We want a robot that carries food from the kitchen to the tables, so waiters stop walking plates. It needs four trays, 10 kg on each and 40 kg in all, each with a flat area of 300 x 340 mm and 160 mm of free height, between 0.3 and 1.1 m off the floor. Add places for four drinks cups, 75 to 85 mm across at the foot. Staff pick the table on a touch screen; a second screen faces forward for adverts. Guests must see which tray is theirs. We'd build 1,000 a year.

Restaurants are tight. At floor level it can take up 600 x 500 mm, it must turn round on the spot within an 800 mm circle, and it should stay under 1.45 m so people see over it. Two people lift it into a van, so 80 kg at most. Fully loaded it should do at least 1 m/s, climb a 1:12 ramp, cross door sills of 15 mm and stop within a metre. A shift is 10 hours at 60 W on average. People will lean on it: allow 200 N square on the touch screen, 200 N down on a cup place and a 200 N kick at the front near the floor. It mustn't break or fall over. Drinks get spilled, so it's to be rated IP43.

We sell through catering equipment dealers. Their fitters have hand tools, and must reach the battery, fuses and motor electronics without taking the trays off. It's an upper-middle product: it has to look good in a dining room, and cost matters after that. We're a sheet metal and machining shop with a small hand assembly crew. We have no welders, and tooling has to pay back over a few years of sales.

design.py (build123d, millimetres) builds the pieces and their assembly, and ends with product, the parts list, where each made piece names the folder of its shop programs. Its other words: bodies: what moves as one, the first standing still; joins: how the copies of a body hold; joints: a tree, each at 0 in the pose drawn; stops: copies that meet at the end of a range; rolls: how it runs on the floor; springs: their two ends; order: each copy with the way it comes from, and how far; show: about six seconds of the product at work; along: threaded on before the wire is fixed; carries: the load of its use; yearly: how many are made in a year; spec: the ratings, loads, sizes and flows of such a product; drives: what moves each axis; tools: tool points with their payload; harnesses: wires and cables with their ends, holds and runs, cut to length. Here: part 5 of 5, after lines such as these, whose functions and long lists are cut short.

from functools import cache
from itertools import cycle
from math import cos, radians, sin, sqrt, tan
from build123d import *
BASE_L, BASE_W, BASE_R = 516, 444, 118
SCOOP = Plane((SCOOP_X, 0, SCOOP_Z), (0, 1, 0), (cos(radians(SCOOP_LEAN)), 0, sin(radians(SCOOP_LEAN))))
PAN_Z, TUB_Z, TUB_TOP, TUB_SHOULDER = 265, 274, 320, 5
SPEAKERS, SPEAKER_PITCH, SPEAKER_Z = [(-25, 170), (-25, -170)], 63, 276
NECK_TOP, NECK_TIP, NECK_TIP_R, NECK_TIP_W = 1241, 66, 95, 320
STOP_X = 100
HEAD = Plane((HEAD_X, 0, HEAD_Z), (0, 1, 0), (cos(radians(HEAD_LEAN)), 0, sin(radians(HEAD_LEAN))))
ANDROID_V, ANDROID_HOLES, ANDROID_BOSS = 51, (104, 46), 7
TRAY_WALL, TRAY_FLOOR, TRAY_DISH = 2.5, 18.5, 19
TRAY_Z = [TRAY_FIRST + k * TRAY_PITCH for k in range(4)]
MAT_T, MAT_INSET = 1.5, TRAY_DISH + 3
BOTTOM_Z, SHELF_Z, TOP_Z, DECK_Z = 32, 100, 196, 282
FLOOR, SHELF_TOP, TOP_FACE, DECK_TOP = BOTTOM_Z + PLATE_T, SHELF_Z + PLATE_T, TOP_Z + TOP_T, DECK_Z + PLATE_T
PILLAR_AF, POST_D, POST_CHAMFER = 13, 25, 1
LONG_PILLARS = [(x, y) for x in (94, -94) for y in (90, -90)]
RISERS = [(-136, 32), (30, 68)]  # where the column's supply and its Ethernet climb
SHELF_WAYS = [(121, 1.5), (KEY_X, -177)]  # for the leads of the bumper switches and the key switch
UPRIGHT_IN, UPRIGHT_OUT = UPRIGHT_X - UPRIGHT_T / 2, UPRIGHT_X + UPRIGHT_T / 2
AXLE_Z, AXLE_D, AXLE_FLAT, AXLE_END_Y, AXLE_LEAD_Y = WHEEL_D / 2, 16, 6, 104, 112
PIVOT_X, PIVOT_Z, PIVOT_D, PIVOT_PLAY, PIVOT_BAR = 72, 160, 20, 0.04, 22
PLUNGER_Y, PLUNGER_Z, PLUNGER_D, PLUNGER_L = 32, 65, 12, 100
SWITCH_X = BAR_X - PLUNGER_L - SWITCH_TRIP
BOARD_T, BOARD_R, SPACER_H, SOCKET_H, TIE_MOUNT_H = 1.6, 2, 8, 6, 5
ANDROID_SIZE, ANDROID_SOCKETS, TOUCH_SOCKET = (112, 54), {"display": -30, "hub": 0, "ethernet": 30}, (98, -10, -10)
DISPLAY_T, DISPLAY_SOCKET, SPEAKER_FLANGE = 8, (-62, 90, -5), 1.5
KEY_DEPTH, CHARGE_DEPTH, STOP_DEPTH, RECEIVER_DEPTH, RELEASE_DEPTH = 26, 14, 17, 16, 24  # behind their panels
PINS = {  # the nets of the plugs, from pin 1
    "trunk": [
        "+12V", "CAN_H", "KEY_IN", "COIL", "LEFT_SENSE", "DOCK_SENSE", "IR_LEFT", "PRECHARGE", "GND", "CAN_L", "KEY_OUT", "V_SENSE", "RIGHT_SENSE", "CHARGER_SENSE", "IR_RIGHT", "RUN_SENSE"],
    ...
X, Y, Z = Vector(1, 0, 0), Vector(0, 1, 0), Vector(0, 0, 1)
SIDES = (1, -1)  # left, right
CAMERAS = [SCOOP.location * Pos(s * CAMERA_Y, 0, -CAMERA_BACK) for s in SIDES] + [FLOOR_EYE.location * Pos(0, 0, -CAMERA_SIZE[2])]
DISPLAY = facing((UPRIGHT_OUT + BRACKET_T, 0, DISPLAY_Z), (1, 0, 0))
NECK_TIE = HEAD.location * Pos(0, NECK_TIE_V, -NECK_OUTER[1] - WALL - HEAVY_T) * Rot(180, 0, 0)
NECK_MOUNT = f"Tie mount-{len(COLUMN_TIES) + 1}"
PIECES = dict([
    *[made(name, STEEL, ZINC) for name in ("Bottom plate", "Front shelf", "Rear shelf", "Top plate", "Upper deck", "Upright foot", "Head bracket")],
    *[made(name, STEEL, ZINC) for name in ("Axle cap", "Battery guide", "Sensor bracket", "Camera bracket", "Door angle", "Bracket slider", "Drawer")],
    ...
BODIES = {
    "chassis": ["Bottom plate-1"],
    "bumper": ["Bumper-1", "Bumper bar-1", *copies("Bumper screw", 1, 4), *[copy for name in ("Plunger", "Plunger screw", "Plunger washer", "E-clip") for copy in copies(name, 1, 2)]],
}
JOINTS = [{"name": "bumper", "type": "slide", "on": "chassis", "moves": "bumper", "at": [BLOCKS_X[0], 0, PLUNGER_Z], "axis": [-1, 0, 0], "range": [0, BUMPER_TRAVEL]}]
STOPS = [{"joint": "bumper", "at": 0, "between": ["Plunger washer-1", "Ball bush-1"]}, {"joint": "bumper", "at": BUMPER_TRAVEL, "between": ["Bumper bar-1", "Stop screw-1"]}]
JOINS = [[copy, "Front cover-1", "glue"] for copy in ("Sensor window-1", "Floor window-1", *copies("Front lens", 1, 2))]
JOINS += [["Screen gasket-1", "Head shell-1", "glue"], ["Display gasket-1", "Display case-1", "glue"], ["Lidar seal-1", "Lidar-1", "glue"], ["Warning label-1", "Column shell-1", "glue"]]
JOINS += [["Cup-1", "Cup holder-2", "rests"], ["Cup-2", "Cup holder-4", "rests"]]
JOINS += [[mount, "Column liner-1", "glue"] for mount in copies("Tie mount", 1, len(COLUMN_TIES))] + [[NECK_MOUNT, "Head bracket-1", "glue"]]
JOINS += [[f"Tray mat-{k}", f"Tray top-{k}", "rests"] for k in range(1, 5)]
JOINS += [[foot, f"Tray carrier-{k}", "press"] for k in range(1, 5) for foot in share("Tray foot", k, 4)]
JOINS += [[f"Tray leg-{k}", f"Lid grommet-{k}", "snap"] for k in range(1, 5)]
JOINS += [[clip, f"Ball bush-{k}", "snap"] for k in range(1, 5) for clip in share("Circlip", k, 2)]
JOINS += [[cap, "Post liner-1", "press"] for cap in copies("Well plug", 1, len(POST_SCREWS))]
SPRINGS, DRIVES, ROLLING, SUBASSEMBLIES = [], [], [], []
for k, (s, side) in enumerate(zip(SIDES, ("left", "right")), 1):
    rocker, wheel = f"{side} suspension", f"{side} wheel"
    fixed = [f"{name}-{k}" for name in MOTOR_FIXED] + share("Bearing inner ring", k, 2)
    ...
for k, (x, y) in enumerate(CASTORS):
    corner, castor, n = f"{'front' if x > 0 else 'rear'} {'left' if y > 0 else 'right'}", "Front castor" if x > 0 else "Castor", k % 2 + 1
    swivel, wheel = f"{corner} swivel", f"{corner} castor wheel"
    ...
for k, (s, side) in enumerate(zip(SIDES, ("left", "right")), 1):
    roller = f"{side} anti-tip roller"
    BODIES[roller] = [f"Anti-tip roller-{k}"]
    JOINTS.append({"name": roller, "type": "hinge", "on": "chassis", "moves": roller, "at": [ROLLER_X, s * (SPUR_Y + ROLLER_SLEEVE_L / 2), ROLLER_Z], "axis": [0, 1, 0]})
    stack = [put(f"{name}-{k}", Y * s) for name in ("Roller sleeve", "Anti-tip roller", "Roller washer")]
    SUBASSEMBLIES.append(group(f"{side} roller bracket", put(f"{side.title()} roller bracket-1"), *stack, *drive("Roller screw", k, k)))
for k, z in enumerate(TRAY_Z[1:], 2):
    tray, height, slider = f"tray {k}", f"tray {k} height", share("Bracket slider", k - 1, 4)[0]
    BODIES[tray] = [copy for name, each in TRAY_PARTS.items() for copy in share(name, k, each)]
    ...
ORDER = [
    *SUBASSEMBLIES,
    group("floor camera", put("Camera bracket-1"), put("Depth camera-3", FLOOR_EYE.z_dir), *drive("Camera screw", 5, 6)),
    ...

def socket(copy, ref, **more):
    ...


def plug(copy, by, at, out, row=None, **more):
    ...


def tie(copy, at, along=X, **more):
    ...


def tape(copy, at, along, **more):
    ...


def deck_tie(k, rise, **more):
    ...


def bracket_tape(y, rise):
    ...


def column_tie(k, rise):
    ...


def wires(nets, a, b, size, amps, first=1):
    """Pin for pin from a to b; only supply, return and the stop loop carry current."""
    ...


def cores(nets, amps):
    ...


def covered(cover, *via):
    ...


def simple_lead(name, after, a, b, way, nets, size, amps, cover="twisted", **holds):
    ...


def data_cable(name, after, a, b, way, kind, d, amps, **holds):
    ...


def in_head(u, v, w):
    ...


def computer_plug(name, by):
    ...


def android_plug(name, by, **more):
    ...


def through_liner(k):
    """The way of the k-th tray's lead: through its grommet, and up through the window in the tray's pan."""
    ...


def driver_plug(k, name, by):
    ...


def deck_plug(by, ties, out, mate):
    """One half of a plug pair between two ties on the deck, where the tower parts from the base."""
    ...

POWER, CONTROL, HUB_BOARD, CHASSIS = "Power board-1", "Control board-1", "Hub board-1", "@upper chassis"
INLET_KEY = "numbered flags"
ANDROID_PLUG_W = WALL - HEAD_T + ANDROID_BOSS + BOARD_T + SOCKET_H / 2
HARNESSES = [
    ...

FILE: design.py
    simple_lead(
        "Riser", "@column liner", deck_plug("Micro-Fit 2x3", (1, 2), X, "Base riser.b"), socket(HUB_BOARD, "J1"), [52, "d2", 117, "d3", 112, [215, 24, TUB_TOP], "t11", 50],
        PINS["riser"], "AWG20", 3.7, "braid", d2=deck_tie(2, 3.3), d3=deck_tie(3, 3.3), t11=column_tie(11, 3.3)),
    {
        "name": "Loudspeaker leads", "after": "@column liner",
        "ends": {"a": socket(HUB_BOARD, "J2"), **{end: plug(f"Loudspeaker-{k}", "solder", (x + 25, y, SPEAKER_Z + 23), X, Y, pitch=4, after="@upper frame") for k, (end, (x, y)) in enumerate(zip(("left", "right"), SPEAKERS), 1)}},
        "holds": {**{f"d{k}": deck_tie(k, 2) for k in (5, 6, 7)}, "t12": column_tie(12, 2)},
        "runs": [["a", 58, "t12", 122, [214, -4, TUB_TOP], "d5"], covered("braid", "d5", 145, [108, 44, DECK_TOP + 16], "d6", 130, [25, 137, 320], "left"), covered("braid", "d5", 140, "d7", 130, [25, -137, 320], "right")],
        "wires": wires(PINS["sound"][:2], "a", "left", "AWG24", 0.7) + wires(PINS["sound"][2:], "a", "right", "AWG24", 0.7, 3),
    },
    data_cable(
        "Base Ethernet", "Tub screw-4", computer_plug("ethernet", "JST GH 8"), deck_plug("Micro-Fit 2x4", (8, 4), -X, "Ethernet.a"),
        [330, [115, 70, 170], [PIVOT_X, 68, 178], [*RISERS[1], TOP_Z], [*RISERS[1], DECK_TOP], [54, 62, 310], "d8", 34], "Cat6 slim cable", 3.8, 0.05, d8=deck_tie(8, 3.3)),
    data_cable(
        "Ethernet", "Android screw-4", deck_plug("Micro-Fit 2x4", (8, 4), X, "Base Ethernet.b"), android_plug("ethernet", "JST GH 8"),
        [34, "d4", 116, [214, 54, TUB_TOP], "t6", 141, "t7", 141, "t8", 141, "t9", 141, "t10", 142, "top", 132, [212, 30, 1150]],
        "Cat6 slim cable", 3.8, 0.05, d4=deck_tie(4, 3.3), top=bracket_tape(38, 2.2), **{f"t{k}": column_tie(k, 2.2) for k in range(6, 11)}),
    {
        "name": "Column", "after": "Android screw-4",
        "ends": {
            "head": socket(HUB_BOARD, "J3"), "android": android_plug("hub", "JST XH 10"), "stop": socket(HUB_BOARD, "J4"),
            "button": plug("Stop switch-1", "solder", (STOP_X + 8, 0, NECK_TOP - STOP_DEPTH + 3), X, Y, pitch=2.5),
            **{f"out{k}": socket(HUB_BOARD, f"J{4 + k}", keyed="numbered flags") for k in (2, 3, 4)}, **{f"tray{k}": socket(f"Tray board-{k}", "J1", fitted_in_place=True) for k in (2, 3, 4)},
        },
        "holds": {**{f"t{k}": column_tie(k, 4.1) for k in range(1, 6)}, "top": bracket_tape(0, 3.8), "neck": tie(NECK_MOUNT, (NECK_TIE * Pos(0, 0, TIE_MOUNT_H + 2)).position, HEAD.y_dir)},
        "runs": [
            ["head", 50, "t1"], ["stop", 60, "t1"], ["out2", 55, "t1"], ["out3", 50, "t1"], ["out4", 48, "t1"], covered("braid", "t1", 104, "t2", 104, "t3", 104, "t4", 104, "t5", 135, "top"),
            *[covered("sleeve", f"t{2 * k - 3}", 170, *through_liner(k), f"tray{k}") for k in (2, 3, 4)],
            covered("braid", "top", 134, [213, 0, 1150], "android"), ["top", 125, "neck", 80, "button"],
        ],
        "wires": [
            *wires(PINS["head"], "head", "android", "AWG22", 1.6), *wires(PINS["stop"], "stop", "button", "AWG24", 0.05),
            *[wire for k in (2, 3, 4) for wire in wires(["+12V_LAMP", f"LAMP{k}>LAMP"], f"out{k}", f"tray{k}", "AWG26", 0.12)],
        ],
    },
    simple_lead(
        "Lowest tray lead", "Lid screw-4", socket(HUB_BOARD, "J5"), socket("Tray board-1", "J1", keyed="either fits", fitted_in_place=True), [50, "liner", 175, *through_liner(1)],
        ["+12V_LAMP", "LAMP1>LAMP"], "AWG26", 0.12, "sleeve", liner=tape("Column liner-1", (UPRIGHT_IN + 2, -58, 385), Z)),
    data_cable(
        "Display cable", "Android screw-4", android_plug("display", "DF13 2x10"), plug("Display case-1", "DF13 2x10", (DISPLAY * Pos(DISPLAY_SOCKET)).position, Z, Y),
        [134, [213, -30, 1150], "top", 78, "liner", 106], "LVDS cable", 4.5, 0.7, top=bracket_tape(-34, 2.6), liner=tape("Column liner-1", (UPRIGHT_IN + 2.6, -52, 1012), Z)),
    data_cable(
        "Touch display cable", "Android screw-4", plug("Android computer-1", "DF13 2x10", in_head(ANDROID_SIZE[0] / 2, ANDROID_V + 4, ANDROID_PLUG_W), Y, HEAD.y_dir),
        plug("Touch screen-1", "DF13 2x10", in_head(*TOUCH_SOCKET), HEAD.y_dir, Y), [95], "LVDS cable", 4, 0.6),
]

for k, (s, side) in enumerate(zip(SIDES, ("Left", "Right")), 1):
    HARNESSES += [
        simple_lead(f"{side} drive supply", "Power board screw-4", socket(POWER, f"J{1 + k}", keyed=INLET_KEY), driver_plug(k, "supply", "XT60"), [175], ["GND", f"DRIVE_{side.upper()}"], "AWG14 silicone", 6.4, "braid"),
        simple_lead(f"{side} drive signals", "Power board screw-4", socket(POWER, f"J{7 + k}", keyed=INLET_KEY), driver_plug(k, "signals", "JST PH 5"), [95], PINS["driver"], "AWG24", 0.35),
        {
            "name": f"{side} motor", "after": "@drawer",  # tied half-way along the drawer's travel, so that the plugs follow it out of the doorway
            "ends": {
                "phases": driver_plug(k, "phases", "MR30"), "feedback": driver_plug(k, "feedback", "Micro-Fit 2x5"),
                "motor": plug(f"Motor stator-{k}", "lead", (-AXLE_D / 2, s * AXLE_LEAD_Y, AXLE_Z), -X),
            },
            "holds": {"pillar": tie(f"Long pillar-{2 + k}", (LONG_PILLARS[2][0], s * (LONG_PILLARS[2][1] + PILLAR_AF / 2 + 4.5), 142), Z)},
            "runs": [covered("braid", "motor", 140, "pillar"), ["pillar", 175, "phases"], ["pillar", 200, "feedback"]],
            "wires": [[net, f"phases.{pin}", f"motor.{net}", f"AWG18 silicone {colour}", 7] for pin, (net, colour) in enumerate(zip(PINS["phases"], ("yellow", "green", "blue")), 1)],
            "cables": [{"kind": "10x0.14 screened robot cable", "d": 5, "from": "feedback", "to": "motor", "cores": cores(PINS["feedback"], 0.3)}],
        },
        simple_lead(
            f"{side} bumper switch lead", "Board screw-8", socket(CONTROL, f"J{2 + k}", keyed="numbered flags"), plug(f"Bumper switch-{k}", "lead", (SWITCH_X - 3.5, s * PLUNGER_Y, SHELF_Z - 14), -X, Y, pitch=1.2),
            [130, [120, -20, 134 + 3 * s], [SHELF_WAYS[0][0], SHELF_WAYS[0][1] + 2 * s, SHELF_TOP], [SHELF_WAYS[0][0], SHELF_WAYS[0][1] + 2 * s, SHELF_Z - 4]], ["+5V", "GND", f"BUMP{k}"], "AWG26", 0.02),
        data_cable(
            f"{side} camera cable", "Top plate screw-8", {**computer_plug(f"{side.lower()} camera", "JST GH 5"), "keyed": "numbered flags"},
            plug(f"Depth camera-{k}", "JST GH 5", (CAMERAS[k - 1] * Pos(0, -2)).position, -SCOOP.z_dir, Y), [(95, 80)[k - 1]], "USB cable", 2.8, 0.4),
    ]

for k, z in enumerate(TRAY_Z, 1):
    for n, (s, side) in enumerate(zip(SIDES, ("left", "right"))):
        HARNESSES.append(simple_lead(
            f"Tray {k} {side} lamp lead", f"@tray lamp {2 * k}", socket(f"Tray board-{k}", f"J{2 + n}"), socket(f"Tray lamp board-{2 * k - 1 + n}", "J1"),
            [(120, 50)[n], "side", 65, "corner", 95], PINS["lamp"], "AWG26", 0.06,
            side=tape(f"Tray pan-{k}", (172, s * 105, z + TRAY_WALL + 1.3), Y), corner=tape(f"Tray pan-{k}", (165, s * 165, z + TRAY_WALL + 1.3), (-0.6, s * 0.8, 0))))

SWIVELS = [joint["name"] for joint in JOINTS if joint["name"].endswith("swivel")]

product = {
    "name": "Four-tray restaurant delivery robot",
    "yearly": 1000,
    "pieces": PIECES,
    "bodies": BODIES,
    "joins": JOINS,
    "joints": JOINTS,
    "stops": STOPS,
    "springs": SPRINGS,
    "drives": DRIVES,
    "rolls": {"along": [1, 0, 0], "wheels": ROLLING},  # it steers by the difference of its wheel speeds, and turns on the spot
    "tools": [{"on": f"Tray top-{k}", "at": [0, 0, z + TRAY_FLOOR + MAT_T], "payload_kg": 10} for k, z in enumerate(TRAY_Z, 1)],
    "carries": [{"on": [f"Tray top-{k}"], "newtons": 98} for k in range(1, 5)],
    "harnesses": HARNESSES,
    "order": ORDER,
    "show": [
        {"move": {"roll": 700}, "seconds": 2.2},
        {"light": True, "seconds": 1.2},
        {"move": {name: 180 for name in SWIVELS}, "seconds": 0.7},
        {"move": {"roll": 0}, "seconds": 1.8},
    ],
    "spec": {
        "grams": 70500, "volts": 25.6, "watts": 60, "run_hours": 10,  # the power is a shift's mean
        "size": [None, BASE_W, 1288],
        "ip": 43,
        "loads": [{"on": copy, "newtons": 200, "way": list(way)} for copy, way in (("Head shell-1", -HEAD.z_dir), ("Cup holder-2", -Z), ("Bumper-1", -X))],  # a leaning hand, a kick
    },
}
